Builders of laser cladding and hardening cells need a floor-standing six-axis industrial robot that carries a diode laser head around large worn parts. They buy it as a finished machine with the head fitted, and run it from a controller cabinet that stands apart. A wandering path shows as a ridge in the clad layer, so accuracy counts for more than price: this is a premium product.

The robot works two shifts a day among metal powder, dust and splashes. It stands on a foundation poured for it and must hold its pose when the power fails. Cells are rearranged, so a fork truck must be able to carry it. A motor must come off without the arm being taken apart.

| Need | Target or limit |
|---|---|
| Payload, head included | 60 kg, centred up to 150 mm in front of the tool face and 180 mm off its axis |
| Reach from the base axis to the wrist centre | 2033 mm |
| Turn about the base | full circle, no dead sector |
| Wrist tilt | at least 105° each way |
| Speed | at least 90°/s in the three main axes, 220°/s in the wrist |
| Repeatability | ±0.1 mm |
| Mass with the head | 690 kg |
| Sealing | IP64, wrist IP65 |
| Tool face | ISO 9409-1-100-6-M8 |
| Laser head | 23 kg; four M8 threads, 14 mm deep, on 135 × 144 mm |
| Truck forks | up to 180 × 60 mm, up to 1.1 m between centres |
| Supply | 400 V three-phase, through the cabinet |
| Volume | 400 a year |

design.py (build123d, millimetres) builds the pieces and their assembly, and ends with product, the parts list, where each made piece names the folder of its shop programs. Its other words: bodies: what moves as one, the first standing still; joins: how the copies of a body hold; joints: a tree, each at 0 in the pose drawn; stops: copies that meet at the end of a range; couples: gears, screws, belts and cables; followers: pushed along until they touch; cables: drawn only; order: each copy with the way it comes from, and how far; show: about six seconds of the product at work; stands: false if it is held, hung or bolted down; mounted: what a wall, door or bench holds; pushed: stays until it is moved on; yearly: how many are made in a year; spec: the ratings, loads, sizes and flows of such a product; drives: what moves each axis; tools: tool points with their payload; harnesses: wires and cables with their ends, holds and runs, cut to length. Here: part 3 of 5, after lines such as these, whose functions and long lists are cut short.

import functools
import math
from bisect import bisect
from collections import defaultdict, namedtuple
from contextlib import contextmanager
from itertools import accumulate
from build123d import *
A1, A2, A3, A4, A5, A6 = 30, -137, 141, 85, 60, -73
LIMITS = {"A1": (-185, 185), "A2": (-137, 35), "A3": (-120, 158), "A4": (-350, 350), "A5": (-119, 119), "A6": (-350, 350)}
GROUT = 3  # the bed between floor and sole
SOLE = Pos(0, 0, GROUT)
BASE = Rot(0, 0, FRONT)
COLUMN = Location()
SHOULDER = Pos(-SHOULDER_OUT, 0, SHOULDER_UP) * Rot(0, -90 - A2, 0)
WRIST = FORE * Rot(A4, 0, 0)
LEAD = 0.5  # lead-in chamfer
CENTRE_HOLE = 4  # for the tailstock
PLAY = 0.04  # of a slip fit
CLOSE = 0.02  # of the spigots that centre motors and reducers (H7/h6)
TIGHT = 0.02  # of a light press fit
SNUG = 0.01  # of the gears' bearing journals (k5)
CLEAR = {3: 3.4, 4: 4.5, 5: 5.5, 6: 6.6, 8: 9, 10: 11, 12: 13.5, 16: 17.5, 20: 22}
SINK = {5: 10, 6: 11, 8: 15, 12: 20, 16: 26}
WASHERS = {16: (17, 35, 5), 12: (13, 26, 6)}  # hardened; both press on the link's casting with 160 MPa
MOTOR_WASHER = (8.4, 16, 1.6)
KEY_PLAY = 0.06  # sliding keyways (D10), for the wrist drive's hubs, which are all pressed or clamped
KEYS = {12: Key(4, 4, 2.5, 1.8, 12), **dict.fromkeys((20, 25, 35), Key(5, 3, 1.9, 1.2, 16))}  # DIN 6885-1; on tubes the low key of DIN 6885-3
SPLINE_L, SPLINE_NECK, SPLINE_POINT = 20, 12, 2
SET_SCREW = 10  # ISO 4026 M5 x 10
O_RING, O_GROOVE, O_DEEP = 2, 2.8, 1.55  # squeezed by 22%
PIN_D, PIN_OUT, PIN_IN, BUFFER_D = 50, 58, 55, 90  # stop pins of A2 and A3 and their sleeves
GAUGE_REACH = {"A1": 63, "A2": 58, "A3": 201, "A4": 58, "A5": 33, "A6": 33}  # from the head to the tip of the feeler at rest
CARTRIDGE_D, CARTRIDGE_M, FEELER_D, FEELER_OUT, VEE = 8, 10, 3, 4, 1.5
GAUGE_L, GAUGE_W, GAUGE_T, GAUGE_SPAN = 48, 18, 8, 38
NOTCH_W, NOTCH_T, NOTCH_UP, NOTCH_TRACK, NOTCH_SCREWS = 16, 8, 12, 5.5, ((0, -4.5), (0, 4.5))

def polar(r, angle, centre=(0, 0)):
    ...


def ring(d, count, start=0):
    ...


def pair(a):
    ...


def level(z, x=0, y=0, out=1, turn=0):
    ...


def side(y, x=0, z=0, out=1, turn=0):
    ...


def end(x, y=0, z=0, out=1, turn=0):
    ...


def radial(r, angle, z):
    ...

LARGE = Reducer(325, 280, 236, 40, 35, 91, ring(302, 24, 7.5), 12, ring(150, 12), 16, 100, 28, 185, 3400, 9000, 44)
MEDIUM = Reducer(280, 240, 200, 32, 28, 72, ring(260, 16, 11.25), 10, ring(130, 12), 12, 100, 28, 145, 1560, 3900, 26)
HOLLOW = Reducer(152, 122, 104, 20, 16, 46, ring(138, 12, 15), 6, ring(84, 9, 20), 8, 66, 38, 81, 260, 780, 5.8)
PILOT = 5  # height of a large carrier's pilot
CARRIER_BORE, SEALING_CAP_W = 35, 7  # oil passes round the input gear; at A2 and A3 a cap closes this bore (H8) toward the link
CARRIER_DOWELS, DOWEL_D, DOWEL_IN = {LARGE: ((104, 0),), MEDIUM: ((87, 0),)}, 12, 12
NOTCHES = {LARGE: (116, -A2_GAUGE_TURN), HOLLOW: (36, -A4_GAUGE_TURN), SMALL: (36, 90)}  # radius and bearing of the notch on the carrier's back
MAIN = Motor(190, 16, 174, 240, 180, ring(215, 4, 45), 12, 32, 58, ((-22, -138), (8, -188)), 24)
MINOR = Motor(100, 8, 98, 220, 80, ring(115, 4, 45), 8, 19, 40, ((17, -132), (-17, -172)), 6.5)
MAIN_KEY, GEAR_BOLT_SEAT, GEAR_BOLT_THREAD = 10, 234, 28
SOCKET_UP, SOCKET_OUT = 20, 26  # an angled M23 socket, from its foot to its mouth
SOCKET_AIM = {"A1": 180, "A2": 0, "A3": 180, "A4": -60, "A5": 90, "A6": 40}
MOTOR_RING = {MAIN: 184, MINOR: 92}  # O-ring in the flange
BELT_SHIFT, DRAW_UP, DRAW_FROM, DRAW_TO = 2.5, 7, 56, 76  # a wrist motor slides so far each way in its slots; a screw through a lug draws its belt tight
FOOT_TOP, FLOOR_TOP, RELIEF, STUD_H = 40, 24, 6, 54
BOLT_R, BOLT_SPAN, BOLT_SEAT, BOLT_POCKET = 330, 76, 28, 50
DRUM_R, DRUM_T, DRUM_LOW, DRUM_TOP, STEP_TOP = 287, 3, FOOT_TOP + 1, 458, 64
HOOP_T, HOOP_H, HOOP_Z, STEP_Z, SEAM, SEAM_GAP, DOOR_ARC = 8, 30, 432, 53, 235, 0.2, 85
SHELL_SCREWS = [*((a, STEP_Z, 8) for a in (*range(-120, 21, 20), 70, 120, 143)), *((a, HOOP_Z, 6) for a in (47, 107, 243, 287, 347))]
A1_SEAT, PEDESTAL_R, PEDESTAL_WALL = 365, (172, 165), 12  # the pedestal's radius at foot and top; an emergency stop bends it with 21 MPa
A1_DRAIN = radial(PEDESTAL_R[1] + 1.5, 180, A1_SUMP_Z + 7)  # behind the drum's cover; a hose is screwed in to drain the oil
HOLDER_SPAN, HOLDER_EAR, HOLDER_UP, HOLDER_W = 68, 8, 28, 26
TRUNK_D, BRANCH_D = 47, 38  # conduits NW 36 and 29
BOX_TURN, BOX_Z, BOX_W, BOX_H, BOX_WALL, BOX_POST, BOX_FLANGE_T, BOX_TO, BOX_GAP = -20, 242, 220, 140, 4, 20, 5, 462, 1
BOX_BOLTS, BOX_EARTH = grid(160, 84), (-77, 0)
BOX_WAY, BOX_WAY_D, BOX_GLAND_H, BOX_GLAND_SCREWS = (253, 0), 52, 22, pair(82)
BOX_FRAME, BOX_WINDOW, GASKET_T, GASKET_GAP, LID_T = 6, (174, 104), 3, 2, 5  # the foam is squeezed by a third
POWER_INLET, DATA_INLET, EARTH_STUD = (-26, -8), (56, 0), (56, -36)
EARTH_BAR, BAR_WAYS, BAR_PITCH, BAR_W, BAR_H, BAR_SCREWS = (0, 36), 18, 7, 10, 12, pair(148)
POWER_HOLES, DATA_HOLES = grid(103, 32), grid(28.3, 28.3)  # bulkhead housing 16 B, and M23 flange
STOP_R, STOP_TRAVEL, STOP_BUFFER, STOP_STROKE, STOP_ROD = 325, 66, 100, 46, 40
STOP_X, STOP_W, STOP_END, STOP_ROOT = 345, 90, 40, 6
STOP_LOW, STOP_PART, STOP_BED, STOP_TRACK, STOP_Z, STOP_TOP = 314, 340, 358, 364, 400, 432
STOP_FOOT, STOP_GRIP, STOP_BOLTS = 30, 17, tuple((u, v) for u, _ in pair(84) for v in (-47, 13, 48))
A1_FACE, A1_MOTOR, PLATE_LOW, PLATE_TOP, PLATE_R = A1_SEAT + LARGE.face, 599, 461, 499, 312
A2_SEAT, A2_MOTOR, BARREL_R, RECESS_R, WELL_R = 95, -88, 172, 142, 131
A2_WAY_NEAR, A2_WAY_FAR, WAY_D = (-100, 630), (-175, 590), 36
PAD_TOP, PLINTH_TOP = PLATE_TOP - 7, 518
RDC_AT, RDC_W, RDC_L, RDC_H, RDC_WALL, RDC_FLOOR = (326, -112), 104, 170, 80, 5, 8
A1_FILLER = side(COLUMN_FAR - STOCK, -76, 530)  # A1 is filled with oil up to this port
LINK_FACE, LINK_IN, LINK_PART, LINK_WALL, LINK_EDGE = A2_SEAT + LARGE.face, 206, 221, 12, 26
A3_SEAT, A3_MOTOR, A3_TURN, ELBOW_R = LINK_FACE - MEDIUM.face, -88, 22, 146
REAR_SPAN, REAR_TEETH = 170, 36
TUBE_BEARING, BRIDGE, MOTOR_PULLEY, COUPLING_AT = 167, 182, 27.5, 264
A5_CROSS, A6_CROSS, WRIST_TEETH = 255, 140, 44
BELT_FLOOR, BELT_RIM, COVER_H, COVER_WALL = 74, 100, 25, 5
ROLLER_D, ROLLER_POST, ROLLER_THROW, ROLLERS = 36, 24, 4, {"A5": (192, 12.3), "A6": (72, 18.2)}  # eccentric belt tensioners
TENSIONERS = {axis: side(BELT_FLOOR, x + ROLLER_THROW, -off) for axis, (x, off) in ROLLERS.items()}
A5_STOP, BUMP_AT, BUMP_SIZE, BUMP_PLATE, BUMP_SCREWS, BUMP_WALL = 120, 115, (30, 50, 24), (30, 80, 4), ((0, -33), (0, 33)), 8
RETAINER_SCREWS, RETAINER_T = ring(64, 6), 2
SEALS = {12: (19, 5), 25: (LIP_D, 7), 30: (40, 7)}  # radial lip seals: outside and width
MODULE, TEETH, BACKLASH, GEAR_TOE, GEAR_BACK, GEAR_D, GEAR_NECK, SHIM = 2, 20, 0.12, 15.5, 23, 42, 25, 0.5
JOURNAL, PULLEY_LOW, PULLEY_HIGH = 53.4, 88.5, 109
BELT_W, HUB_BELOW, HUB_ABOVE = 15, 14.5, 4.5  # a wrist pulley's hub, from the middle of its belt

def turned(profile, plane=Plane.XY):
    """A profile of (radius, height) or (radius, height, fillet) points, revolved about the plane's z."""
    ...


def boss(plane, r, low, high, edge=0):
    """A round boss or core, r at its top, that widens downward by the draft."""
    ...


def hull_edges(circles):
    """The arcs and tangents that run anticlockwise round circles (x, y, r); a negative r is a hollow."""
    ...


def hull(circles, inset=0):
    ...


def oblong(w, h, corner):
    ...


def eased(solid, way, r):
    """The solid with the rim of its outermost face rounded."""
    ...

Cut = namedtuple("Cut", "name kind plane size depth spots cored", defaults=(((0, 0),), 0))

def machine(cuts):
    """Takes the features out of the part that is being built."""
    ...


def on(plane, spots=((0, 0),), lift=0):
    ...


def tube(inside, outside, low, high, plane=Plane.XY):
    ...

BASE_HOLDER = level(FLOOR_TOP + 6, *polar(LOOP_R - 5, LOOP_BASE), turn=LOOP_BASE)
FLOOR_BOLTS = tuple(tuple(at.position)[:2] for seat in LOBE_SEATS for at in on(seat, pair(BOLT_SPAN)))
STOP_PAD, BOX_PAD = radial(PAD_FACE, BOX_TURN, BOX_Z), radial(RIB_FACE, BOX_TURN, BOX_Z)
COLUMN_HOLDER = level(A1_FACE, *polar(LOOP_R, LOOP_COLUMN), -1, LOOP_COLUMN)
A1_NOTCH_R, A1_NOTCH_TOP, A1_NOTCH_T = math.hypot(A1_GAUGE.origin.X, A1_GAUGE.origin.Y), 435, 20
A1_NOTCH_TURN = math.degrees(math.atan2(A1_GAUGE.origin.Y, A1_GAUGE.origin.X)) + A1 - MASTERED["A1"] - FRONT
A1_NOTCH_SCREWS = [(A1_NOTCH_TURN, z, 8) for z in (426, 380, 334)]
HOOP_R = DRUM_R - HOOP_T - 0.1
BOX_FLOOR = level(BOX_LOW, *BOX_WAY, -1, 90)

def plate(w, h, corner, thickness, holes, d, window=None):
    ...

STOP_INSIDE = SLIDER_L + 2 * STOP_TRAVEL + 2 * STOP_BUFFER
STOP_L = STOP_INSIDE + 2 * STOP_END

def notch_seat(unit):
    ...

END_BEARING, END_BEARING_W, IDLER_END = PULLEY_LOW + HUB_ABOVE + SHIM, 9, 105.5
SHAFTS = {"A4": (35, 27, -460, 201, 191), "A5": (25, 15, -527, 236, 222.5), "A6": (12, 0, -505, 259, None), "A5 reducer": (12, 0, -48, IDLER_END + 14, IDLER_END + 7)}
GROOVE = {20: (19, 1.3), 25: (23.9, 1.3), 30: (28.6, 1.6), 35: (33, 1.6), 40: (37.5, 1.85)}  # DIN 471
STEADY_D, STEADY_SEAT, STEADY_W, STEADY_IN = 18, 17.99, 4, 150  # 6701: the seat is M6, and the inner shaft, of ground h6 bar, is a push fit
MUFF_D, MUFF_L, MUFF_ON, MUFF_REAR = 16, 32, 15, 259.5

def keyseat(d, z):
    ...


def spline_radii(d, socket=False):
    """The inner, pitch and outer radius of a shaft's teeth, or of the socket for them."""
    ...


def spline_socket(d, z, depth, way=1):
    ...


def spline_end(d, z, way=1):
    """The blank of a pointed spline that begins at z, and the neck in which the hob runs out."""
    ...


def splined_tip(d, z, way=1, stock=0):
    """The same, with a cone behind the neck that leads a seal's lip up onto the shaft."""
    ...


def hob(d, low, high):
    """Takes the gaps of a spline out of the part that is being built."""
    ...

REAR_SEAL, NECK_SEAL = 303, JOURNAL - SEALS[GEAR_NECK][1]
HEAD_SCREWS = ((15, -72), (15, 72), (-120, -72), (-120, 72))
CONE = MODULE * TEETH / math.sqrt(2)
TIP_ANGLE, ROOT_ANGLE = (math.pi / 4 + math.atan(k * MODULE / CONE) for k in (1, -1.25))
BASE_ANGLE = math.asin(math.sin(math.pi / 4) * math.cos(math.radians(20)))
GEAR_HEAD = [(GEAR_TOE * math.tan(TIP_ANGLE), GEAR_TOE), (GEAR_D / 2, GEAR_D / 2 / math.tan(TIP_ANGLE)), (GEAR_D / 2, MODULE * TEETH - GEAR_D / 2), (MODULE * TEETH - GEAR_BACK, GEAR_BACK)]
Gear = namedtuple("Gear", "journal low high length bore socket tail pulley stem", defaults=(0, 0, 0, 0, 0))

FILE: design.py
GEARS = {"A5 pinion": Gear(30, 28, 41, 56, bore=14, socket=25), "A6 pinion": Gear(20, JOURNAL, BELT_FLOOR, 78, tail=12, stem=64),
         "A5 cross shaft": Gear(20, JOURNAL, PULLEY_HIGH + HUB_ABOVE, 117.5, pulley=PULLEY_HIGH), "A6 cross shaft": Gear(20, JOURNAL, PULLEY_LOW + HUB_ABOVE, 96.5, pulley=PULLEY_LOW),
         "A6 idler": Gear(20, JOURNAL, END_BEARING + END_BEARING_W - SHIM, IDLER_END, bore=13, pulley=PULLEY_LOW), "A6 output gear": Gear(20, JOURNAL, BELT_FLOOR, 78, tail=12)}
SOCKET_DEEP, CHIP_ROOM = 20, 6
TOE_SEAT = [(SEALS[12][0] / 2 + LEAD, GEAR_TOE), (SEALS[12][0] / 2, GEAR_TOE + LEAD), (SEALS[12][0] / 2, GEAR_TOE + LEAD + SEALS[12][1])]


def tooth_gap():
    """Half a gap on the plane that touches the heel: (across, up) from the root, by the base cone and pitch cone, to over the tip."""
    def unwound(cone):
        cone = max(cone, BASE_ANGLE)
        return math.acos(math.cos(cone) / math.cos(BASE_ANGLE)) / math.sin(BASE_ANGLE) - math.acos(min(math.tan(BASE_ANGLE) / math.tan(cone), 1))

    points = []
    for cone in (ROOT_ANGLE, BASE_ANGLE, math.pi / 4, TIP_ANGLE + 0.01):
        turn = (math.pi / 2 + BACKLASH / 2 / MODULE) / TEETH + unwound(cone) - unwound(math.pi / 4)
        x, y, z = math.sin(cone) * math.cos(turn), math.sin(cone) * math.sin(turn), math.cos(cone)
        points.append((CONE * math.sqrt(2) * y / (x + z), CONE * (x - z) / (x + z)))
    return points


def gear_top(gear):
    return gear.length + gear.stem + (SPLINE_L + SPLINE_NECK) * bool(gear.tail)


def gear_tail(gear, stock=0):
    """From the tip of the spline to the end of the journal."""
    if gear.stem:
        return [*splined_tip(gear.tail, gear_top(gear), -1, stock), (gear.tail / 2 + stock, gear.length + 3 - stock), (gear.tail / 2 + 3, gear.length)]
    return spline_end(gear.tail, gear_top(gear), -1) if gear.tail else []


def gear_phase(gear):
    return 0.5 * bool(gear.pulley)


def gear_key(gear):
    return gear.journal, gear.pulley + (HUB_ABOVE - HUB_BELOW) / 2


def gear_shank(gear, stock=0):
    """From the back of the head to the end of the journal."""
    r, shoulder = (gear.journal + SNUG) / 2 + stock, gear.low - SHIM
    neck = [(GEAR_NECK / 2 + stock, GEAR_BACK), (GEAR_NECK / 2 + stock, shoulder)] if gear.journal == 20 else [(GEAR_HEAD[-1][0], shoulder)]
    return [*neck, (r, shoulder), (r, gear.length - LEAD - stock), (gear.journal / 2 - LEAD, gear.length)]


def keyway(bore, low, high, *size):
    width, depth = size or (KEYS[bore].w + KEY_PLAY, KEYS[bore].way)
    return Solid.make_box(bore / 2 + depth, width, high - low, Plane((0, -width / 2, low)))


def mitre_gear(name):
    gear, half, wires = GEARS[name], tooth_gap(), []
    for f in (0.62, 1.1):
        right, left = ([(s * u * f, v * f) for u, v in half] for s in (1, -1))
        edges = [Edge.make_line(left[0], right[0]), Edge.make_line(*right[:2]), Edge.make_three_point_arc(*right[1:]), Edge.make_line(right[3], left[3]),
                 Edge.make_three_point_arc(*left[:0:-1]), Edge.make_line(left[1], left[0])]
        wires.append(Plane(Vector(1, 0, 1).normalized() * CONE * f, x_dir=(0, -1, 0), z_dir=(1, 0, 1)) * Wire(edges))
    gap = Solid.make_loft(wires, ruled=True)
    top, (root, width) = gear_top(gear), GROOVE[gear.journal]
    tip = [(CENTRE_HOLE / 2, top), (0, top - CENTRE_HOLE / 2)] if gear.stem else [(0, top)]
    with BuildPart() as piece:
        add(turned([(0, GEAR_TOE), *GEAR_HEAD, *gear_shank(gear), *gear_tail(gear)[::-1], *tip]))
        add([gap.rotate(Axis.Z, (k + gear_phase(gear)) * 360 / TEETH) for k in range(TEETH)], mode=Mode.SUBTRACT)
        add(tube(root, 32, gear.high + SHIM, gear.high + SHIM + width), mode=Mode.SUBTRACT)
        if gear.bore:
            add(turned([(0, GEAR_TOE), *TOE_SEAT, (gear.bore / 2, TOE_SEAT[-1][1]), (gear.bore / 2, top), (0, top)]), mode=Mode.SUBTRACT)
        if gear.socket:
            inner, deep = spline_radii(gear.socket, True)[0], SOCKET_DEEP
            add(spline_socket(gear.socket, top, deep), mode=Mode.SUBTRACT)
            machine([Cut("chip room", "drill", level(top - deep), 2 * inner, CHIP_ROOM)])
        if gear.tail:
            hob(gear.tail, top - SPLINE_L, top)
        if gear.pulley:
            machine([keyseat(*gear_key(gear))])
    return piece.part


def make_a5_pinion():
    return mitre_gear("A5 pinion")


def make_a6_pinion():
    return mitre_gear("A6 pinion")


def make_a5_cross_shaft():
    return mitre_gear("A5 cross shaft")


def make_a6_cross_shaft():
    return mitre_gear("A6 cross shaft")


def make_a6_idler():
    return mitre_gear("A6 idler")


def make_a6_output_gear():
    return mitre_gear("A6 output gear")


# ================================================================ Bought: two-stage cycloidal reducers, sealed and filled with oil
def reducer_sizes(unit):
    """Length, middle, half the room between the carrier's flanges, radius of the pin ring, of the sun and of the crank circle."""
    length, sun = unit.spigot + unit.face, unit.bore / 2 + 2
    return length, (unit.face - unit.spigot) / 2, 0.28 * length, 0.46 * unit.hub, sun, (0.46 * unit.hub + sun) / 2


def main_bearings(unit, play):
    length, middle, room, *_ = reducer_sizes(unit)
    return [Solid.make_torus(unit.hub / 2 + 0.2, 0.045 * length + play, Plane.XY.offset(middle + s * (room + 0.08 * length))) for s in (-1, 1)]


def crank_and_post_places(unit):
    _, middle, _, pins, sun, crank = reducer_sizes(unit)
    return ring(2 * crank, 3), ring(2 * crank, 3, 60), 0.22 * (pins - sun)


def seal_height(unit):
    return unit.flange + 4 if unit is HOLLOW else -5


def make_reducer_seal(unit):
    return Solid.make_torus(unit.body / 2 - O_DEEP + O_RING / 2, O_RING / 2)


def make_reducer_case(unit):
    length, middle, room, pins, *_ = reducer_sizes(unit)
    r, inside, top = (unit.body - CLOSE) / 2, unit.hub / 2 + 0.05, unit.face - 3
    with BuildPart() as case:
        add(turned([(inside, -unit.spigot), (r - 1, -unit.spigot), (r, 1 - unit.spigot), (r, 0), (unit.od / 2 - 1, 0), (unit.od / 2, 1), (unit.od / 2, unit.flange), (r, unit.flange), (r, top - 1), (r - 1, top),
                    (inside, top), (inside, middle + room - 0.1), (pins, middle + room - 0.1), (pins, middle - room + 0.1), (inside, middle - room + 0.1)]))
        add(main_bearings(unit, 0.1), mode=Mode.SUBTRACT)
        add(tube(unit.body - 2 * O_DEEP, unit.body + 1, *(seal_height(unit) + s * O_GROOVE / 2 for s in (-1, 1))), mode=Mode.SUBTRACT)
        with Locations(*on(level(unit.flange / 2), unit.holes)):
            Cylinder(CLEAR[unit.m] / 2, unit.flange, mode=Mode.SUBTRACT)
    return case.part

def make_reducer_carrier(unit):
    """Two flanges on three posts, with both main bearings and the three crankshafts with their planets."""
    length, middle, room, pins, sun, crank = reducer_sizes(unit)
    cranks, posts, r = crank_and_post_places(unit)
    bore = CARRIER_BORE if unit in (LARGE, MEDIUM) else unit.bore + 0.1
    with BuildPart() as carrier:
        add([tube(bore, unit.hub - PLAY, -unit.spigot, middle - room), tube(bore, unit.hub - PLAY, middle + room, unit.face), *main_bearings(unit, 0)])
        with Locations(*on(level(middle), cranks + posts)):
            Cylinder(r, 2 * room + 2)
        with Locations(*on(level(middle), cranks)):
            Cylinder(crank - sun - 0.5, 0.12 * length)
        if unit is HOLLOW:  # screwed through from behind
            with Locations(*on(level(-unit.spigot, out=-1), unit.out_holes)):
                CounterBoreHole(CLEAR[8] / 2, 7, 9)
        else:
            add([tube(0, unit.out_m, unit.face - 0.21 * length, unit.face, level(0, *at)) for at in unit.out_holes], mode=Mode.SUBTRACT)
        if unit in (LARGE, MEDIUM):
            add(turned([(bore / 2 + 1, unit.face), ((unit.pilot - PLAY) / 2, unit.face), ((unit.pilot - PLAY) / 2, unit.face + PILOT - 1), (unit.pilot / 2 - 1, unit.face + PILOT), (bore / 2 + 1, unit.face + PILOT)]))
            machine([Cut("dowel hole", "bore", level(unit.face), DOWEL_D, DOWEL_IN, CARRIER_DOWELS[unit])])
        else:
            add(tube(0, unit.pilot, unit.face - PILOT - 1, unit.face), mode=Mode.SUBTRACT)
        if unit in NOTCHES:
            machine([Cut("notch block threads", "bore", notch_seat(unit), 3, 10, NOTCH_SCREWS)])
    return carrier.part


def make_reducer_disc(unit):
    length, _, _, pins, sun, _ = reducer_sizes(unit)
    cranks, posts, r = crank_and_post_places(unit)
    with BuildPart() as disc:
        with BuildSketch():
            Circle(pins - 0.4)
            Circle(sun + 1, mode=Mode.SUBTRACT)
            with Locations(*cranks):
                Circle(r, mode=Mode.SUBTRACT)
            with Locations(*posts):
                Circle(r + 1.5, mode=Mode.SUBTRACT)
            if unit is HOLLOW:
                with Locations(*unit.out_holes):
                    Circle(CLEAR[8] / 2, mode=Mode.SUBTRACT)
        extrude(amount=0.095 * length, both=True)
    return disc.part


def make_motor_gear(unit, motor_off):
    """The input gear of a main reducer, about the middle of its teeth; its stem and keyed hub reach so far down to the motor."""
    length, _, _, _, sun, _ = reducer_sizes(unit)
    tip, motor = motor_off + 0.4 * length, level(-motor_off)
    with BuildPart() as gear:
        add(turned([(0, 6), (24, 6), (24, 70), (sun, 70), (sun, tip - 1), (sun - 1, tip), (0, tip)], motor))
        add([tube(0, MAIN.shaft + CLOSE, 0, MAIN.reach, motor), keyway(MAIN.shaft, -motor_off, MAIN.reach - motor_off, MAIN_KEY + CLOSE, 3.3)], mode=Mode.SUBTRACT)
        add([tube(0, CLEAR[12], 0, tip, motor), tube(0, SINK[12], GEAR_BOLT_SEAT, tip, motor)], mode=Mode.SUBTRACT)
    return gear.part


def make_reducer_input(unit):
    """The sun of a wrist reducer, about its own middle: a splined sleeve, which is blind in the small unit."""
    length, _, room, _, sun, _ = reducer_sizes(unit)
    with BuildPart() as gear:
        add([tube(0, 2 * sun, -0.07 * length, 0.07 * length), tube(0, 2 * sun - 0.5, PLAY - room, room - PLAY), tube(0, unit.bore, -length / 2, length / 2 - 10)])
        add(spline_socket(*((35, -length / 2, length) if unit is HOLLOW else (12, -length / 2, SPLINE_L + 1)), -1), mode=Mode.SUBTRACT)
    return gear.part


# ================================================================ Bought: AC servomotors with brake and resolver
def socket_mouth(motor, k, aim):
    """The plane of socket k (0 power, 1 resolver), looking the way its plug comes out."""
    (x, z), (u, w) = motor.sockets[k], polar(1, aim)
    return Plane(Vector(-x, motor.body / 2 + SOCKET_UP, z) + Vector(-u, 0, w) * SOCKET_OUT, x_dir=(0, 1, 0), z_dir=(-u, 0, w))


def motor_zones(motor):
    """Where the front bearing, the winding, the brake, the rear bearing and the resolver lie."""
    return [(-b * motor.length, -a * motor.length) for a, b in ((0.02, 0.08), (0.14, 0.56), (0.61, 0.74), (0.78, 0.83), (0.86, 0.93))]


def make_motor_housing(motor):
    size, long, front, rear = motor.body, motor.length, motor_zones(motor)[0], motor_zones(motor)[3]
    with BuildPart() as housing:
        for low, high, side_length in ((0.62, 0, size - 5), (0.86, 0.62, size), (0.2, 0, size)):
            with BuildSketch(Plane.XY.offset(-low * long)) as outline:
                Rectangle(side_length, side_length)
                chamfer(outline.vertices(), 0.19 * size)
            extrude(amount=(low - high) * long)
        chamfer(housing.faces().sort_by(Axis.Z)[0].edges(), 2)
        add([tube(0, 2.5 * motor.m + 6, -long, 1, level(0, *spot)) for spot in motor.holes], mode=Mode.SUBTRACT)  # room for the key
        with BuildSketch() as flange:
            Rectangle(motor.square, motor.square)
            chamfer(flange.vertices(), 0.07 * motor.square)
        extrude(amount=-motor.flange)
        with BuildSketch(Plane.XY.offset(-0.86 * long)) as cap:  # resolver cap
            Rectangle(0.62 * size, 0.92 * size)
            chamfer(cap.vertices(), 0.15 * size)
        extrude(amount=-0.11 * long, taper=10)
        add(boss(level(-long, out=-1), 0.15 * size, -0.04 * long, 0, 2))
        add(turned([(0, 0), ((motor.spigot - CLOSE) / 2, 0), ((motor.spigot - CLOSE) / 2, 3), (motor.spigot / 2 - LEAD, 3.5), (0, 3.5)]))
        add(tube(MOTOR_RING[motor] - 1, MOTOR_RING[motor] - 1 + 2 * O_GROOVE, -O_DEEP, 1), mode=Mode.SUBTRACT)
        for x, z in motor.sockets:
            add(tube(0, 30, size / 2 - 4, size / 2 + 2, side(0, -x, z)))
        with Locations(*motor.holes):
            Hole(CLEAR[motor.m] / 2, motor.flange + 1)
        if motor is MINOR:
            machine([Cut("slots", "slot", level(-motor.flange), (CLEAR[motor.m] + 2 * BELT_SHIFT, CLEAR[motor.m]), motor.flange, motor.holes),
                     Cut("draw screw thread", "bore", end(motor.square / 2, 0, -DRAW_UP), 6, 20)])
        add([tube(0, 0.82 * size, rear[1], front[0]), tube(0, 2 * motor.shaft, rear[0], front[1]), tube(0, motor.shaft + 3.1, -0.94 * long, 5), tube(0, 0.4 * size, -0.94 * long, -0.85 * long)], mode=Mode.SUBTRACT)
    return housing.part


def make_motor_seal(motor):
    return Solid.make_torus((MOTOR_RING[motor] + O_RING) / 2, O_RING / 2, Plane.XY.offset(O_RING / 2 - O_DEEP))


def make_motor_stator(motor):
    return tube(0.5 * motor.body + 1.5, 0.82 * motor.body, *motor_zones(motor)[1])


def make_motor_brake(motor):
    return tube(motor.shaft + 10, 0.82 * motor.body, *motor_zones(motor)[2])


def make_motor_resolver(motor):
    return tube(motor.shaft + 4, 0.4 * motor.body, *motor_zones(motor)[4])


def make_motor_bearing(motor):
    return tube(motor.shaft + 3.06, 2 * motor.shaft, -0.025 * motor.length, 0.025 * motor.length)


def make_motor_rotor(motor):
    width, proud = (MAIN_KEY, 3) if motor is MAIN else (6, 2.5)
    with BuildPart() as rotor:
        add([tube(0, motor.shaft + 3, -0.93 * motor.length, 4), tube(0, motor.shaft + 9, -0.779 * motor.length, -0.071 * motor.length), tube(0, 0.5 * motor.body, *motor_zones(motor)[1])])
        add(turned([(0, 0), (motor.shaft / 2, 0), (motor.shaft / 2, motor.reach - 1), (motor.shaft / 2 - 1, motor.reach), (0, motor.reach)]))
        add(keyway(motor.shaft, 12, motor.reach - 4, width, proud))
        if motor is MAIN:
            machine([Cut("centre thread, DIN 332 D", "bore", level(motor.reach), 12, GEAR_BOLT_THREAD)])
    return rotor.part


def make_motor_socket():
    """An angled M23 socket; its mouth looks along +z from the origin, its foot along -x."""
    with BuildPart() as socket:
        add([tube(0, 26, -SOCKET_OUT - 15, -12), tube(0, 23, -12, 0), tube(0, 24, 2 - SOCKET_UP, 0, end(0, 0, -SOCKET_OUT))])
    return socket.part


# ================================================================ Bought: HTD 5M belts and pulleys
BELT_PITCH, BELT_BACK, BELT_LAND = 5, 1.168, 0.572
MOTOR_KEYWAY, HUB_SCREW, DISH_D = (6 + KEY_PLAY, 2.8), -16.5, 46
COUPLING_D, COUPLING_L, COUPLING_SEAT, COUPLING_SCREWS = 40, 50, side(6, -14), ((0, -14), (0, 14))
BELT_TOOTH = [(-1.7, 0), (-1.2, 1.3), (-0.5, 1.9), (0.5, 1.9), (1.2, 1.3), (1.7, 0)]


def toothed_rim(teeth, half, turn=0):
    """Pulleys lie about the middle of their belt, with the hub below and the keyway on +x."""
    r = teeth * BELT_PITCH / (2 * math.pi) - BELT_LAND
    with BuildPart() as rim:
        with BuildSketch():
            Circle(r)
            with PolarLocations(r, teeth, 180 / teeth + turn):
                SlotOverall(4.3, 3.3, mode=Mode.SUBTRACT)
        extrude(amount=half, both=True)
    return rim.part


def make_motor_pulley():
    """Its cone lifts the slack belt onto the teeth as the motor goes in."""
    half = BELT_W / 2 + 1
    with BuildPart() as pulley:
        add([toothed_rim(REAR_TEETH, half), tube(0, 40, -half - 15, 0), turned([(0, half), (25.5, half), (19, half + 6), (0, half + 6)])])
        add([tube(0, MINOR.shaft + CLOSE, -40, 40), keyway(MINOR.shaft, -40, 40, *MOTOR_KEYWAY), tube(0, 5, 0, 30, end(0, 0, HUB_SCREW, -1))], mode=Mode.SUBTRACT)
    return pulley.part


def make_shaft_pulley(axis, hub_d, hub_l, turn=0):
    bore, half = SHAFTS[axis][0], BELT_W / 2 + 1
    with BuildPart() as pulley:
        add([toothed_rim(REAR_TEETH, half, turn), tube(0, hub_d, -half - 1 - hub_l, 0), *[tube(0, 62, s * half, s * (half + 1)) for s in (-1, 1)]])
        if axis == "A4":  # carries the middle shaft's bearing
            add(tube(0, 46, 0, half + 4))
            add(tube(0, BEARINGS["6805"][1] - TIGHT, half - 3, half + 4), mode=Mode.SUBTRACT)
        add([tube(0, bore - 2 * TIGHT, -40, 40), keyway(bore, -40, half - 3.5 if axis == "A4" else 40)], mode=Mode.SUBTRACT)
    return pulley.part


def make_wrist_pulley():
    """Dished round its hub."""
    with BuildPart() as pulley:
        add(toothed_rim(WRIST_TEETH, BELT_W / 2 + 2))
        add(tube(0, DISH_D, HUB_ABOVE - 1, 20), mode=Mode.SUBTRACT)
        add(tube(0, 27, -HUB_BELOW, HUB_ABOVE))
        add([tube(0, 20 - TIGHT, -40, 40), keyway(20, -40, 40)], mode=Mode.SUBTRACT)
    return pulley.part


def make_a5_reducer_pulley():
    """Its skirt reaches into the dish of the pulley below and is shrunk onto the bearing, up to a shoulder."""
    bore, seat, low = SHAFTS["A5 reducer"][0], BEARINGS["61904"][1], END_BEARING + 1 - PULLEY_HIGH
    with BuildPart() as pulley:
        add([toothed_rim(WRIST_TEETH, BELT_W / 2 + 2), tube(0, DISH_D - 2, low, 0)])
        machine([Cut("bearing seat", "seat", level(low, out=-1), seat - TIGHT, END_BEARING_W - 1)])
        add([tube(0, seat - 5, low, IDLER_END + 1 - PULLEY_HIGH), tube(0, bore - TIGHT, -40, 40), keyway(bore, -40, 40)], mode=Mode.SUBTRACT)
    return pulley.part


def make_belt(teeth, span, roller=None):
    """Round two equal pulleys, at the origin and at x = span, and with its back round the roller."""
    r = teeth * BELT_PITCH / (2 * math.pi)
    circles = [(0, 0, r), (span, 0, r), *([(*roller, -ROLLER_D / 2 - BELT_BACK)] if roller else [])]
    legs = hull_edges(circles)
    legs = legs[1:] + legs[:1]  # from the start of the straight strand
    starts = [0, *accumulate(leg.length for leg in legs)]

    def along(s, depth):
        k = bisect(starts, s) - 1
        f = (s - starts[k]) / legs[k].length
        return legs[k] @ f + Vector(0, 0, 1).cross(legs[k] % f) * depth

    inside = Wire.make_polygon([along((k + 0.5) * BELT_PITCH + u, BELT_LAND + depth) for k in range(round(starts[-1] / BELT_PITCH)) for u, depth in BELT_TOOTH])
    with BuildPart() as belt:
        extrude(Face(hull(circles, -BELT_BACK), [inside]), amount=BELT_W / 2, both=True)
    return belt.part


def make_coupling():
    """Rigid, and slit on -x. It clamps a spline sleeve to the A6 motor's shaft, and stays on the motor."""
    step, half = MUFF_REAR - COUPLING_AT, COUPLING_L / 2
    with BuildPart() as coupling:
        add(turned([(MUFF_D / 2, -half), (COUPLING_D / 2, -half), (COUPLING_D / 2, half), (MINOR.shaft / 2, half), (MINOR.shaft / 2, step), (MUFF_D / 2, step)]))
        add(keyway(MINOR.shaft, step, half, *MOTOR_KEYWAY), mode=Mode.SUBTRACT)
        Box(COUPLING_D, 1.5, COUPLING_L, align=(Align.MAX, Align.CENTER, Align.CENTER), mode=Mode.SUBTRACT)
        machine([Cut("screw seats", "sink", COUPLING_SEAT, 9, 15, COUPLING_SCREWS), Cut("screw holes", "bore", COUPLING_SEAT, CLEAR[5], 6, COUPLING_SCREWS), Cut("threads", "bore", COUPLING_SEAT, 5, 26, COUPLING_SCREWS)])
    return coupling.part


TENSIONER_SIZES = {"A5": (PULLEY_HIGH - BELT_FLOOR, 20), "A6": (PULLEY_LOW - BELT_FLOOR, 10)}  # height of the roller's middle, and the screw's grip


def make_tensioner_post(axis):
    """An eccentric about its screw at the origin, turned by a second key."""
    height, grip = TENSIONER_SIZES[axis]
    top = height + BELT_W / 2 + 2
    with BuildPart() as post:
        add(tube(0, ROLLER_POST, 0, top, level(0, -ROLLER_THROW)))
        add(tube(0, ROLLER_POST + 3, -3, 3, level(height, -ROLLER_THROW)))
        add([tube(0, CLEAR[6], 0, top), tube(0, SINK[6], grip, top), Pos(-10.5, 0) * hexagon(5, top - 6, top)], mode=Mode.SUBTRACT)
    return post.part


def make_tensioner_roller(axis):
    """Its flanges guide the belt."""
    middle, half = level(TENSIONER_SIZES[axis][0], -ROLLER_THROW), BELT_W / 2 + 1
    with BuildPart() as roller:
        add([tube(ROLLER_POST, ROLLER_D, -half, half, middle), *[tube(ROLLER_POST, ROLLER_D + 5, s * half, s * (half + 1), middle) for s in (-1, 1)]])
        add(tube(0, ROLLER_POST + 3, -3, 3, middle), mode=Mode.SUBTRACT)
    return roller.part


# ================================================================ Bought: standard parts
BEARINGS = {"3204": (20, 47, 20.6), "3906": (30, 47, 13), "3907": (35, 55, 15), "61816": (80, 100, 10), "6805": (25, 37, 7), "61904": (20, 37, END_BEARING_W),
            "6701": (12, STEADY_D, STEADY_W)}


def make_bearing_ring(size, outer):
    bore, outside, width = BEARINGS[size]
    race, groove = bore / 2 + 0.16 * (outside - bore), 0.06 * (outside - bore)
    r, far, play = (race + 0.04, outside / 2, 0.04) if outer else (race, bore / 2, 0)
    low, high, inset = 0.3 * width + play, 0.7 * width - play, 0.3 * outer
    shield = [[(far - 1.5 * groove, z), (far - 1.5 * groove, z + s * inset)][::s] if outer else [] for z, s in ((0, 1), (width, -1))]
    return turned([(far, 0), *shield[0], (r, inset), (r, low), (r - groove, low), (r - groove, high), (r, high), (r, width - inset), *shield[1], (far, width)])


def make_circlip(inside, outside, thickness):
    with BuildPart() as clip:
        add(tube(inside, outside, 0, thickness))
        with Locations((-outside / 2, 0)):
            Box(outside / 2, 0.16 * inside, 3 * thickness, mode=Mode.SUBTRACT)
    return clip.part


def make_key(size):
    with BuildPart() as key:
        with BuildSketch():
            SlotOverall(size.length, size.w)
        extrude(amount=size.h)
    return key.part


def make_shaft_seal(d):
    """Open toward the oil, which lies below z = 0."""
    (outside, w), r = SEALS[d], d / 2
    rim, h = outside / 2 + 0.1, (outside - d) / 2
    return turned([(rim - LEAD, 0), (rim, LEAD), (rim, w), (r + 0.25 * h, w), (r - 0.1, 0.3 * w), (r + 0.2 * h, 0.1 * w), (r + 0.5 * h, 0.1 * w), (r + 0.5 * h, 0.75 * w), (r + 0.75 * h, 0.75 * w), (r + 0.75 * h, 0)])


def make_sealing_cap():
    """Open toward the oil, which lies below z = 0."""
    rim, w = CARRIER_BORE / 2 + 0.1, SEALING_CAP_W
    return turned([(rim - LEAD, 0), (rim, LEAD), (rim, w), (0, w), (0, w - 2), (rim - 2, w - 2), (rim - 2, 0)])


def make_washer(inside, outside, thickness):
    return tube(inside, outside, 0, thickness)


def make_gauge_cartridge(reach):
    """Its head is closed by a cap, which comes off for the probe; a spring holds the feeler back."""
    with BuildPart() as cartridge:
        add([tube(0, CARTRIDGE_D - CLOSE, FEELER_OUT - reach, 0), tube(0, CARTRIDGE_M, LEAD - GAUGE_T, 0), hexagon(13, 0, 4), boss(level(4), 6, 0, 5, 1)])
        add(tube(0, FEELER_D, -reach, 6), mode=Mode.SUBTRACT)
    return cartridge.part


def make_gauge_feeler(reach):
    return turned([(0, -reach), (FEELER_D / 2, FEELER_D - reach), (FEELER_D / 2, 6), (0, 6)])


def make_set_screw():
    with BuildPart() as screw:
        add(turned([(0, -SET_SCREW), (1.9, -SET_SCREW), (2.5, 0.6 - SET_SCREW), (2.5, 0), (0, 0)]))
        add(hexagon(2.5, -3, 0), mode=Mode.SUBTRACT)
    return screw.part


def make_stop_rod():
    root, width = GROOVE[STOP_ROD]
    with BuildPart() as rod:
        Cylinder((STOP_ROD - PLAY) / 2, STOP_L + 12)
        chamfer(rod.edges().filter_by(GeomType.CIRCLE), 1)
        add([tube(root, STOP_ROD + 1, s * STOP_L / 2, s * (STOP_L / 2 + width)) for s in (-1, 1)], mode=Mode.SUBTRACT)
    return rod.part


def make_dowel(d, length):
    return turned([(0, 0), (0.4 * d, 0), (d / 2, 0.1 * d), (d / 2, length - 0.1 * d), (0.4 * d, length), (0, length)])


def make_screw(m, length, button=False):
    head, key = {3: (5.5, 2.5), 4: (7, 3), 5: (8.5, 4), 6: (10, 5), 8: (13, 6), 10: (16, 8), 12: (18, 10), 16: (24, 14)}[m]
    tip, high = min(0.12 * m, 0.6), m
    top = [(head / 2, 0), (head / 2, 0.9 * m), (0.45 * head, m)]
    if button:
        (head, key), high = {4: (7.6, 2.5), 6: (10.5, 4), 8: (14, 5)}[m], 0.55 * m
        top = [(head / 2, 0), (head / 2, 0.08 * m), (0.42 * head, 0.3 * m), (0.24 * head, high)]
    with BuildPart() as screw:
        add(turned([(0, -length), (m / 2 - tip, -length), (m / 2, tip - length), (m / 2, 0), *top, (0, high)]))
        with BuildSketch(Plane.XY.offset(high)):
            RegularPolygon(key / 2, 6, major_radius=False)
        extrude(amount=-0.55 * high, mode=Mode.SUBTRACT)
    return screw.part


def hexagon(flats, low, high):
    return Solid.extrude(Face(Wire.make_polygon([(*p, low) for p in ring(flats / math.cos(math.pi / 6), 6)])), (0, 0, high - low))


def make_anchor_stud():
    """What stands above the floor."""
    return turned([(0, -GROUT), (10, -GROUT), (10, STUD_H - 1.5), (8.5, STUD_H), (0, STUD_H)])


def make_nut(m, flats, high):
    with BuildPart() as nut:
        add(hexagon(flats, 0, high))
        Hole(m / 2)
    return nut.part


def make_anchor_washer():
    return tube(21, 37, 0, 3)


def make_buffer_sleeve():
    return tube(PIN_D - 0.7, BUFFER_D, 2, PIN_OUT - 2)


def make_a5_buffer_plate():
    return plate(*BUMP_PLATE[:2], 3, BUMP_PLATE[2], BUMP_SCREWS, CLEAR[6])


def make_a5_buffer():
    return eased(Solid.extrude(Face(level(BUMP_PLATE[2]) * oblong(*BUMP_SIZE[:2], 3)), (0, 0, BUMP_SIZE[2])), (0, 0, 1), 2)


def make_cable_sleeve():
    return turned([(14.5, -12, 1.5), (WAY_D / 2 + 0.45, -12, 1.5), (WAY_D / 2 + 0.45, 12, 1.5), (14.5, 12, 1.5)])


def make_earth_stud():
    """Screwed in up to its hexagon; the lug and its nut go on the free end."""
    with BuildPart() as stud:
        add([tube(0, 8, -10, 20), hexagon(13, 0, 5)])
    return stud.part


def make_oil_plug(m):
    with BuildPart() as plug:
        add([tube(0, m + 5, 0, 4), tube(0, m, -12, 0)])
        add(hexagon(m / 2 - 1, -3.5, 4), mode=Mode.SUBTRACT)
    return plug.part


def make_drain_plug():
    with BuildPart() as plug:
        add(tube(0, 18, -10, 0))
        add(hexagon(8, -5, 0), mode=Mode.SUBTRACT)
    return plug.part


def make_standoff(m, flats, high, stud, socket):
    with BuildPart() as standoff:
        add([hexagon(flats, 0, high), tube(0, m, -stud, 0)])
        add(tube(0, m, high - socket, high), mode=Mode.SUBTRACT)
    return standoff.part


def make_earth_bar():
    """Each way takes one ferrule in a spring cage; its sole lies on bare metal."""
    with BuildPart() as bar:
        add(plate(2 * BAR_SCREWS[1][0] + BAR_W, BAR_W, 1, BAR_H, BAR_SCREWS, CLEAR[4]))
        with Locations(Plane.XY.offset(BAR_H)), GridLocations(BAR_PITCH, 0, BAR_WAYS, 1):
            Hole(2, BAR_H - 2)
    return bar.part


def make_blanking_cap(d):
    return turned([(0, 1), (d / 2 - 2, 1), (d / 2 - 2, -8), (d / 2 - LEAD, -8), (d / 2 + 0.08, -7), (d / 2 + 0.08, 0), (d / 2 + 3, 0), (d / 2 + 3, 3, 2), (0, 3)])


def make_conduit_holder(bore):
    """The conduit runs along y."""
    with BuildPart() as holder:
        with BuildSketch(Plane.XZ):
            Rectangle(bore + 8, HOLDER_UP, align=(Align.CENTER, Align.MIN))
            with Locations((0, HOLDER_UP)):
                Circle(bore / 2 + 4)
        extrude(amount=HOLDER_W / 2, both=True)
        with BuildSketch():
            SlotCenterToCenter(HOLDER_SPAN - 6, HOLDER_W)
        extrude(amount=HOLDER_EAR)
        add(tube(0, bore, -20, 20, side(0, 0, HOLDER_UP)), mode=Mode.SUBTRACT)
        with Locations(*pair(HOLDER_SPAN)):
            Hole(CLEAR[6] / 2)
    return holder.part


def make_conduit_flange():
    with BuildPart() as flange:
        add(turned([(BRANCH_D / 2, 0), (42, 0), (42, HOLDER_EAR), (24, HOLDER_EAR), (23, 26, 2), (BRANCH_D / 2, 26)]))
        with Locations(*pair(HOLDER_SPAN)):
            Hole(CLEAR[6] / 2)
    return flange.part


def make_box_gland():
    """Grips the conduit's end. Its insert, which seals and grips each cable and touches its bared screen all round, is not drawn"""
    with BuildPart() as gland:
        left, right = BOX_GLAND_SCREWS
        extrude(Face(hull([(*left, 9), (0, 0, 31), (*right, 9), (0, 0, 31)])), amount=10, dir=(0, 0, 1))
        add(turned([(0, 0), (29, 0), (29, BOX_GLAND_H, 2), (0, BOX_GLAND_H)]))
        Hole(TRUNK_D / 2)
        machine([Cut("threads", "bore", level(0, out=-1), 6, 8, BOX_GLAND_SCREWS)])
    return gland.part


def make_cable_gland():
    with BuildPart() as gland:
        add([tube(0, 32, -10, 0), hexagon(36, 0, 8), turned([(0, 8), (16, 8), (16, 34, 5), (0, 34)]), hexagon(36, 14, 26)])
        add(tube(0, 20, -11, 35), mode=Mode.SUBTRACT)
    return gland.part


def make_power_inlet():
    with BuildPart() as inlet:
        add(plate(113, 43, 4, 5, POWER_HOLES, CLEAR[4]))
        with BuildSketch(Plane.XY.offset(-12)):
            RectangleRounded(84, 34, 4)
        extrude(amount=12)
        with BuildSketch():
            RectangleRounded(93, 43, 4)
        extrude(amount=29)
        with BuildSketch(Plane.XY.offset(10)):
            RectangleRounded(87, 37, 2)
        extrude(amount=19, mode=Mode.SUBTRACT)
    return inlet.part


def make_data_inlet():
    with BuildPart() as inlet:
        add([plate(35, 35, 3, 5, DATA_HOLES, CLEAR[4]), tube(0, 23, -12, 24)])
        add(tube(0, 19, 10, 24), mode=Mode.SUBTRACT)
    return inlet.part


# ================================================================ Bought: diode laser head; it seats on z = 0 and fires along -y
HEAD_X, HEAD_W, HEAD_DEEP, HEAD_LOW, HEAD_HIGH, BEAM_X, MANIFOLD_X, MANIFOLD_TOP = -85, 250, 170, -160, 350, -118, -35, 520
HEAD_SIDE, NIPPLE = HEAD_X + HEAD_W / 2, 22
Hose = namedtuple("Hose", "d length bow nipples")
HOSES = {**{name: Hose(10, 350, (112, 250, z), (Plane((HEAD_SIDE - 2, 420, z - 38), z_dir=(1, -0.6, 0)), Plane((HEAD_SIDE + 10, 62, z), z_dir=(0.7, 1, 0)))) for name, z in (("flow", 104), ("return", 122))},
         "purge": Hose(16, 270, (160, 430, 30), (end(HEAD_SIDE - 2, 502, 30), end(HEAD_SIDE - 2, 364, 30))),
         "powder": Hose(8, 815, (215, 60, 55), (Plane((HEAD_SIDE, 325, 40), z_dir=(1, -0.5, 0)), end(BEAM_X + 52, HEAD_LOW - 183, 85)))}

# Inlets: the supply brings power, earth and cooling water, the lead the signals; gas and powder come from the feeder beside the robot
HEAD_INLETS = {"supply": (BRANCH_D, Plane((0, 385, 4), z_dir=(0.3, -0.4, -1))), "lead": (10, Plane((-60, 410, 4), z_dir=(0.3, -0.2, -1))),
               "gas feed": (8, end(MANIFOLD_X - 73, 470, 50, -1)), "powder feed": (8, Plane((MANIFOLD_X - 73, 410, 30), z_dir=(-1, 0.2, 0)))}


def head_block(x, z, w, deep, low, high, corner=4):
    return Solid.extrude(Face(side(low, x, z) * oblong(w, deep, corner)), (0, high - low, 0))


def make_laser_head():
    with BuildPart() as head:
        add(head_block(HEAD_X, HEAD_DEEP / 2, HEAD_W, HEAD_DEEP, HEAD_LOW + 60, HEAD_HIGH, 6))
        add(head_block(HEAD_X - 10, HEAD_DEEP / 2, HEAD_W - 20, HEAD_DEEP, HEAD_LOW, HEAD_LOW + 60, 6))
        add(head_block(HEAD_X + HEAD_W / 2 + 2, 88, 16, 140, -95, 75))  # side mounting pad
        add(head_block(MANIFOLD_X, 50, 146, 92, HEAD_HIGH, MANIFOLD_TOP))  # supply manifold
        add(head_block(MANIFOLD_X, 50, 154, 100, MANIFOLD_TOP, MANIFOLD_TOP + 12))
        add(turned([(0, 12), (62, 12, 4), (62, 94, 42), (0, 94)], side(MANIFOLD_TOP, MANIFOLD_X - 12, 50)))  # hood of the supply plug
        for w, deep, low, high in ((176, 140, 55, 0), (140, 112, 100, 55), (156, 128, 170, 100), (104, 104, 195, 170)):  # optics
            add(head_block(BEAM_X, HEAD_DEEP / 2, w, deep, HEAD_LOW - low, HEAD_LOW - high, 10))
        add([tube(0, hose.d + 5, -10, NIPPLE, plane) for hose in HOSES.values() for plane in hose.nipples])
        add([tube(0, d + 8, -14, NIPPLE, plane) for d, plane in HEAD_INLETS.values()])
        add([tube(0, 8, 0, 14, level(0, *at)) for at in HEAD_SCREWS], mode=Mode.SUBTRACT)
        with Locations((HEAD_X, HEAD_LOW + 45, HEAD_DEEP), (HEAD_X, HEAD_LOW - 135, HEAD_DEEP - 21)):  # seams of the covers
            Box(2 * HEAD_W, 2, 3, mode=Mode.SUBTRACT)
    return head.part


HEAD_KNOBS = [*(level(HEAD_DEEP, -190, y) for y in (66, -32)), level(HEAD_DEEP - 15, BEAM_X - 20, HEAD_LOW - 22)]
HEAD_FITTINGS = [side(MANIFOLD_TOP + 94, MANIFOLD_X - 12, 50), side(HEAD_HIGH + 84, MANIFOLD_X + 48, 117)]


def make_laser_knob():
    return boss(Plane.XY, 10, 0, 10, 3)


def make_laser_fitting():
    with BuildPart() as fitting:
        add([hexagon(32, 0, 14), boss(Plane.XY, 14, 14, 52, 4)])
    return fitting.part


def make_laser_valve_handle():
    with BuildPart() as handle:
        add(Solid.extrude(Face(end(HEAD_SIDE + 6, 510, 52) * oblong(160, 18, 8)), (6, 0, 0)))
        add(tube(0, 14, -2, 6, end(HEAD_SIDE, 470, 52)))
    return handle.part


def make_laser_terminal_box():
    return eased(head_block(MANIFOLD_X + 18, 117, 100, 42, HEAD_HIGH, HEAD_HIGH + 84, 8), (0, 1, 0), 5)


def make_laser_nozzle():
    return turned([(0, 0), (48, 0), (48, 12), (9, 58), (4, 58), (4, 20), (0, 20)], side(HEAD_LOW - 195, BEAM_X, HEAD_DEEP / 2, -1))


# ================================================================ Fitting: every copy, its body, and its step in the order of assembly
PLACES, BODIES, ORDER, JOINS, JOINTS, COUPLES, MOTORS, EARTHS = defaultdict(list), defaultdict(list), [], [], [], [], {}, {}


def point(frame, x=0, y=0, z=0):
    return list((SOLE * frame * Pos(x, y, z)).position)


def way(frame, x=0, y=0, z=1):
    return list(((frame * Pos(x, y, z)).position - frame.position).normalized())


def at(frame, plane):
    return frame * plane.location


def up(frame, z):
    return frame * Pos(0, 0, z)


def flipped(frame):
    return frame * Rot(180, 0, 0)


def place(name, link, *frames):
    names = [f"{name}-{len(PLACES[name]) + k + 1}" for k in range(len(frames))]
    PLACES[name] += [SOLE * frame for frame in frames]
    BODIES[link] += names
    return names


def put(names, frame, travel):
    """They come down the frame's z; with a negative travel, up it."""
    ORDER.append({"put": names, "from": way(frame, z=travel), "travel": abs(travel)} if travel else {"put": names})


def fit(name, link, frame, travel=0, onto=None, by="press", spots=((0, 0),)):
    names = place(name, link, *[frame * Pos(*spot) for spot in spots])
    put(names, frame, travel)
    JOINS.extend([copy, onto, by] for copy in names if onto)
    return names[0]


def screws(size, link, frame, spots=((0, 0),), kind="Screw", travel=0):
    fit(f"{kind} {size}", link, frame, travel or int(size.split("x")[1]) + 2, spots=spots)


def screws_from_aside(size, link, frame, spots, out, across_by):
    path = [[out * v for v in way(frame)], [across_by * v for v in way(frame, 1, 0, 0)]]
    ORDER.append({"put": place("Screw " + size, link, *[frame * Pos(*spot) for spot in spots]), "path": path})


@contextmanager
def aside(name, frame, travel):
    """What is fitted within is built on the bench, and then goes in as one."""
    start = len(ORDER)
    yield
    ORDER[start:] = [{"group": name, "steps": ORDER[start:]}]
    put(["@" + name], frame, travel)


def hinge(name, parent, link, frame, **more):
    JOINTS.append({"name": name, "type": "hinge", "on": parent, "moves": link, "at": point(frame), "axis": way(frame), **more})


def main_axis(name, parent, link, frame, pose):
    hinge(name, parent, link, frame, range=[limit - pose for limit in LIMITS[name]])


def fit_bearing(size, inner, outer, frame, travel, shaft=None, seat=None, by="press"):
    rings = place(f"Bearing {size} inner ring", inner, frame) + place(f"Bearing {size} outer ring", outer, frame)
    put(rings, frame, travel)
    JOINS.extend([copy, onto, by] for copy, onto in zip(rings, (shaft, seat)) if onto)
    return rings


def fit_key(link, frame, d, z, shaft):
    fit(f"Key {KEYS[d].w}x{KEYS[d].h}", link, at(frame, keyseat(d, z).plane), 4, shaft)  # P9 in its seat


def fit_set_screw(link, frame, d, z):
    fit("Set screw", link, at(frame, end(-d / 2 - SET_SCREW, 0, z, -1)), 2 * SET_SCREW)


def fit_notch(link, carrier, unit):
    seat = at(carrier, notch_seat(unit))
    fit("Notch block", link, seat, 45)
    screws("M3x16", link, up(seat, NOTCH_T), NOTCH_SCREWS, travel=45)


def fit_reducer(axis, kind, unit, case, carrier, sun, travel, ratio):
    """case, carrier and sun: the link and the frame of each. A main reducer's input gear comes later, with its motor."""
    length, middle, *_ = reducer_sizes(unit)
    parts = [place(f"{kind} reducer {part}", *where)[0] for part, where in (("input gear", sun), ("carrier", carrier), ("case", case))]
    with aside(axis + " reducer", case[1], travel):
        put(parts[unit in MOTOR_OFF:] + place(f"{kind} reducer disc", carrier[0], *[up(carrier[1], middle + s * 0.17 * length) for s in (-1, 1)]), case[1], 0)
        fit(kind + " reducer seal", case[0], up(case[1], seal_height(unit)), 40 if unit is HOLLOW else -unit.spigot)
        if axis in ("A2", "A3"):
            fit("Sealing cap", carrier[0], up(carrier[1], unit.face - SEALING_CAP_W), 20, parts[1])
        if axis in ("A2", "A6"):
            fit_notch(*carrier, unit)
    COUPLES.append({"follows": sun[0], "drive": axis, "ratio": ratio, "between": parts[:2], "unit": True})
    return parts[0]


def fit_motor(axis, motor, link, frame, turn=0):
    kind = "Main motor" if motor is MAIN else "Wrist motor"
    mouths = [at(frame, socket_mouth(motor, k, SOCKET_AIM[axis])) for k in (0, 1)]
    parts = [place(f"{kind} {part}", *((axis + " rotor", frame * Rot(0, 0, turn)) if part == "rotor" else (link, frame)))[0] for part in ("stator", "rotor", "housing", "brake", "resolver")]
    sockets = place(kind + " socket", link, *mouths)
    put(parts + sockets + place(kind + " bearing", link, *[up(frame, -f * motor.length) for f in (0.045, 0.805)]), frame, 0)
    fit(kind + " seal", link, frame, motor.reach + 5)
    MOTORS[axis] = {"by": parts[:2], "sockets": list(zip(sockets, mouths))}


def motor_screws(motor, link, frame):
    seat = up(flipped(frame), motor.flange)
    if motor is MAIN:
        screws("M12x35", link, seat, motor.holes)
    else:
        fit("Motor washer", link, seat, 25, spots=motor.holes)
        screws("M8x25", link, up(seat, MOTOR_WASHER[2]), motor.holes)


def fit_main_motor(axis, link, frame, gear):
    """The reducer's input gear is bolted to the shaft on the bench, and is turned into mesh as the motor goes in."""
    with aside(axis + " motor", frame, -340):
        fit_motor(axis, MAIN, link, frame)
        put([gear], frame, MAIN.reach)
        screws("M12x200", axis + " rotor", up(frame, GEAR_BOLT_SEAT))
    motor_screws(MAIN, link, frame)
    hinge(axis + " rotor", link, axis + " rotor", frame)


def belt_drive(belt, follower, driver):
    """follower and driver: the joint and the pulley of each."""
    COUPLES.append({"follows": follower[0], "drive": driver[0], "between": [follower[1], driver[1]], "belt": belt})


def fit_link_screws(size, hub):
    z, _, _, unit, grip = hub
    seat = at(SHOULDER, side(LINK_FACE + grip, 0, z))
    fit(f"Hardened washer {unit.out_m}", "link", seat, 200, spots=unit.out_holes)
    screws(size, "link", up(seat, WASHERS[unit.out_m][2]), unit.out_holes)


def fit_carrier_dowel(hub, carrier):
    z, _, _, unit, _ = hub
    fit("Carrier dowel", "link", at(SHOULDER, side(LINK_FACE - DOWEL_IN, 0, z)), 20, carrier, spots=CARRIER_DOWELS[unit])


def fit_holder(name, link, frame):
    fit(name, link, frame, 60)
    screws("M6x20", link, up(frame, HOLDER_EAR), pair(HOLDER_SPAN))


def fit_stop_pin(link, frame, casting):
    pin = fit("Stop pin", link, frame, PIN_IN + 5, casting, "glue")  # retaining compound
    fit("Buffer sleeve", link, frame, PIN_OUT, pin)


def fit_drum_screws(holes):
    for a, z, m in holes:
        screws("M8x16" if m == 8 else "M6x10", "base", at(BASE, radial(DRUM_R + DRUM_T, a, z)), kind="Button screw")


def fit_tensioner(axis):
    """Its eccentric takes up 4 mm of belt each way."""
    frame, grip = at(WRIST, TENSIONERS[axis]), TENSIONER_SIZES[axis][1]
    parts = [place(f"{axis} tensioner {part}", "fork", frame)[0] for part in ("post", "roller")]
    ORDER.append({"put": parts, "path": [[3 * v for v in way(frame, 0, 1, 0)], [50 * v for v in way(frame)]]})
    screws(f"M6x{grip + 10}", "fork", up(frame, grip), travel=50)


def fit_earth(link, frame, name=None, travel=15):
    EARTHS[name or link] = fit("Earth stud", link, frame, travel), frame


def fit_cartridge(axis, link, frame):
    reach = GAUGE_REACH[axis]
    put([place(f"Gauge {part} {reach}", link, frame)[0] for part in ("cartridge", "feeler")], frame, reach + 5)


def fit_gauge(axis, link, frame):
    fit("Gauge block", link, frame, 20)
    screws("M4x16", link, up(frame, GAUGE_T), pair(GAUGE_SPAN))
    fit_cartridge(axis, link, up(frame, GAUGE_T))


def fit_gear_clip(link, frame, gear, carries=None):
    """carries: the link whose bearing stands between shim and circlip."""
    sizes = GEARS[gear.rsplit("-")[0]]
    fit(f"Shim {sizes.journal}", link, up(frame, END_BEARING - SHIM if carries else sizes.high), 45)
    if carries:
        fit_bearing("61904", link, carries, up(frame, END_BEARING), 45, gear)
    fit(f"Circlip {sizes.journal}", link, up(frame, sizes.high + SHIM), 45, gear, "snap")

def fit_gear(name, link, housing, frame, travel, sealed_in=None):
    """A mitre gear goes in with its seals, shim and bearing."""
    sizes = GEARS[name]
    with aside(link + " gear", frame, travel):
        gear = fit(name, link, frame)
        if sizes.bore:
            fit("Shaft seal 12", link, up(frame, GEAR_TOE + LEAD), -10, gear)
        if sealed_in:
            fit("Shaft seal 25", housing, up(frame, NECK_SEAL), 80, sealed_in)
        fit(f"Shim {sizes.journal}", link, up(frame, sizes.low - SHIM), 70)
        fit_bearing("3204" if sizes.journal == 20 else "3906", link, housing, up(frame, sizes.low), 70, gear)
        if not sizes.pulley:
            fit_gear_clip(link, frame, gear)
    return gear


def fit_retainer(link, frame, size="M4x10"):
    fit("Bearing retainer", link, up(frame, BELT_FLOOR), 50)
    screws(size, link, up(frame, BELT_FLOOR + RETAINER_T), RETAINER_SCREWS, "Button screw")


# ---------------------------------------------------------------- Base and A1
BOX = BASE * Rot(0, 0, BOX_TURN)
BOX_MOUTH = at(BOX, end(BOX_TO, 0, BOX_Z))
INLETS = up(BOX_MOUTH, BOX_FRAME + GASKET_GAP + LID_T)
PLATE_EARTH, BAR_SEAT = (flipped(INLETS * Pos(*spot, -LID_T)) for spot in (EARTH_STUD, EARTH_BAR))
RDC = level(PLINTH_TOP, *RDC_AT).location
MOTOR_OFF = {LARGE: A2_SEAT + reducer_sizes(LARGE)[1] - A2_MOTOR, MEDIUM: A3_SEAT + reducer_sizes(MEDIUM)[1] - A3_MOTOR}


def fit_base():
    fit("Base frame", "base", BASE)
    fit("Anchor stud", "base", BASE, 70, spots=FLOOR_BOLTS)
    fit("Anchor washer", "base", up(BASE, BOLT_SEAT), 50, spots=FLOOR_BOLTS)
    fit("Anchor nut", "base", up(BASE, BOLT_SEAT + 3), 50, spots=FLOOR_BOLTS)
    fit_holder("Trunk holder", "base", at(BASE, BASE_HOLDER))
    fit("Drain plug", "base", at(BASE, A1_DRAIN), 20)
    seat, motor = up(BASE, A1_SEAT), level(A1_MOTOR, out=-1, turn=90).location
    gear = fit_reducer("A1", "Large", LARGE, ("base", seat), ("column", up(COLUMN, A1_SEAT)), ("A1 rotor", up(motor, MOTOR_OFF[LARGE])), 60, 1 - LARGE.ratio)  # its motor rides on the carrier
    screws("M12x55", "base", up(seat, LARGE.flange), LARGE.holes)
    with aside("drum", BASE, 600):
        fit("Drum", "base", BASE)
        fit("Drum hoop", "base", BASE, 50)
        fit_drum_screws(hole for hole in SHELL_SCREWS if hole[1] == HOOP_Z)
        put(place("Notch bracket", "base", at(BASE * Rot(0, 0, A1_NOTCH_TURN), side(A1_NOTCH_T / 2, out=-1))), at(BASE, radial(DRUM_R, A1_NOTCH_TURN, 0)), 20)
        for (a, z, _), r, size in zip(A1_NOTCH_SCREWS, (HOOP_R, DRUM_R, DRUM_R), ("M8x25", "M8x16", "M8x16")):
            screws(size, "base", flipped(at(BASE, radial(r - 0.1, a, z))), kind="Button screw")
    fit_drum_screws(hole for hole in SHELL_SCREWS if hole[1] == STEP_Z)

    pad, ribs, stop = at(BASE, STOP_PAD), at(BASE, BOX_PAD), at(BOX, level(STOP_Z, STOP_X, turn=90))
    rod, back = at(stop, end(0)), up(ribs, BOX_POST)
    put(place("Stop bracket", "base", BOX), pad, 130)
    screws("M16x45", "base", up(pad, STOP_GRIP), STOP_BOLTS, travel=250)
    fit("Box post", "base", ribs, 220, spots=BOX_BOLTS)
    with aside("junction box", pad, 190):
        box = fit("Junction box", "base", BOX)
        fit("Box flange", "base", back, -20, box, "weld")
        fit("Box frame", "base", BOX_MOUTH, 20, box, "weld")
        ORDER.append({"put": place("Box gland", "base", up(flipped(at(BOX, BOX_FLOOR)), BOX_WALL)), "path": [[0, 0, 40], [260 * v for v in way(pad)]]})
        screws("M6x10", "base", at(BOX, BOX_FLOOR), BOX_GLAND_SCREWS, "Button screw")
    screws("M8x16", "base", up(back, BOX_FLANGE_T), BOX_BOLTS, travel=280)
    fit_earth("base", back * Pos(*BOX_EARTH, BOX_FLANGE_T), travel=280)
    buffers = place("Stop washer", "base", up(rod, -STOP_INSIDE / 2), up(rod, STOP_INSIDE / 2 - STOP_BUFFER))
    put(buffers, stop, 80)
    slider = fit("Stop slider", "A1 stop", stop, 80)
    pin = fit("Stop rod", "base", rod, STOP_L + 15)
    JOINS.extend([buffer, pin, "press"] for buffer in buffers)
    for frame in (rod, flipped(rod)):
        fit("Circlip 40", "base", up(frame, STOP_L / 2), 10, pin, "snap")
    JOINTS.append({"name": "A1 stop", "type": "slide", "on": "base", "moves": "A1 stop", "at": point(rod), "axis": way(rod), "range": [-STOP_TRAVEL, STOP_TRAVEL]})

    with aside("column", COLUMN, 220):
        fit("Rotating column", "column", COLUMN)
        fit_holder("Trunk holder", "column", COLUMN_HOLDER.location)
        fit("Oil plug", "column", A1_FILLER.location, 20)
    screws("M16x55", "column", up(COLUMN, A1_FACE + 33), LARGE.out_holes)
    main_axis("A1", "base", "column", flipped(up(COLUMN, A1_FACE)), A1)
    fit_main_motor("A1", "column", motor, gear)
    return [{"joint": "A1 stop", "at": s * STOP_TRAVEL, "between": [slider, buffer]} for s, buffer in zip((-1, 1), buffers)]
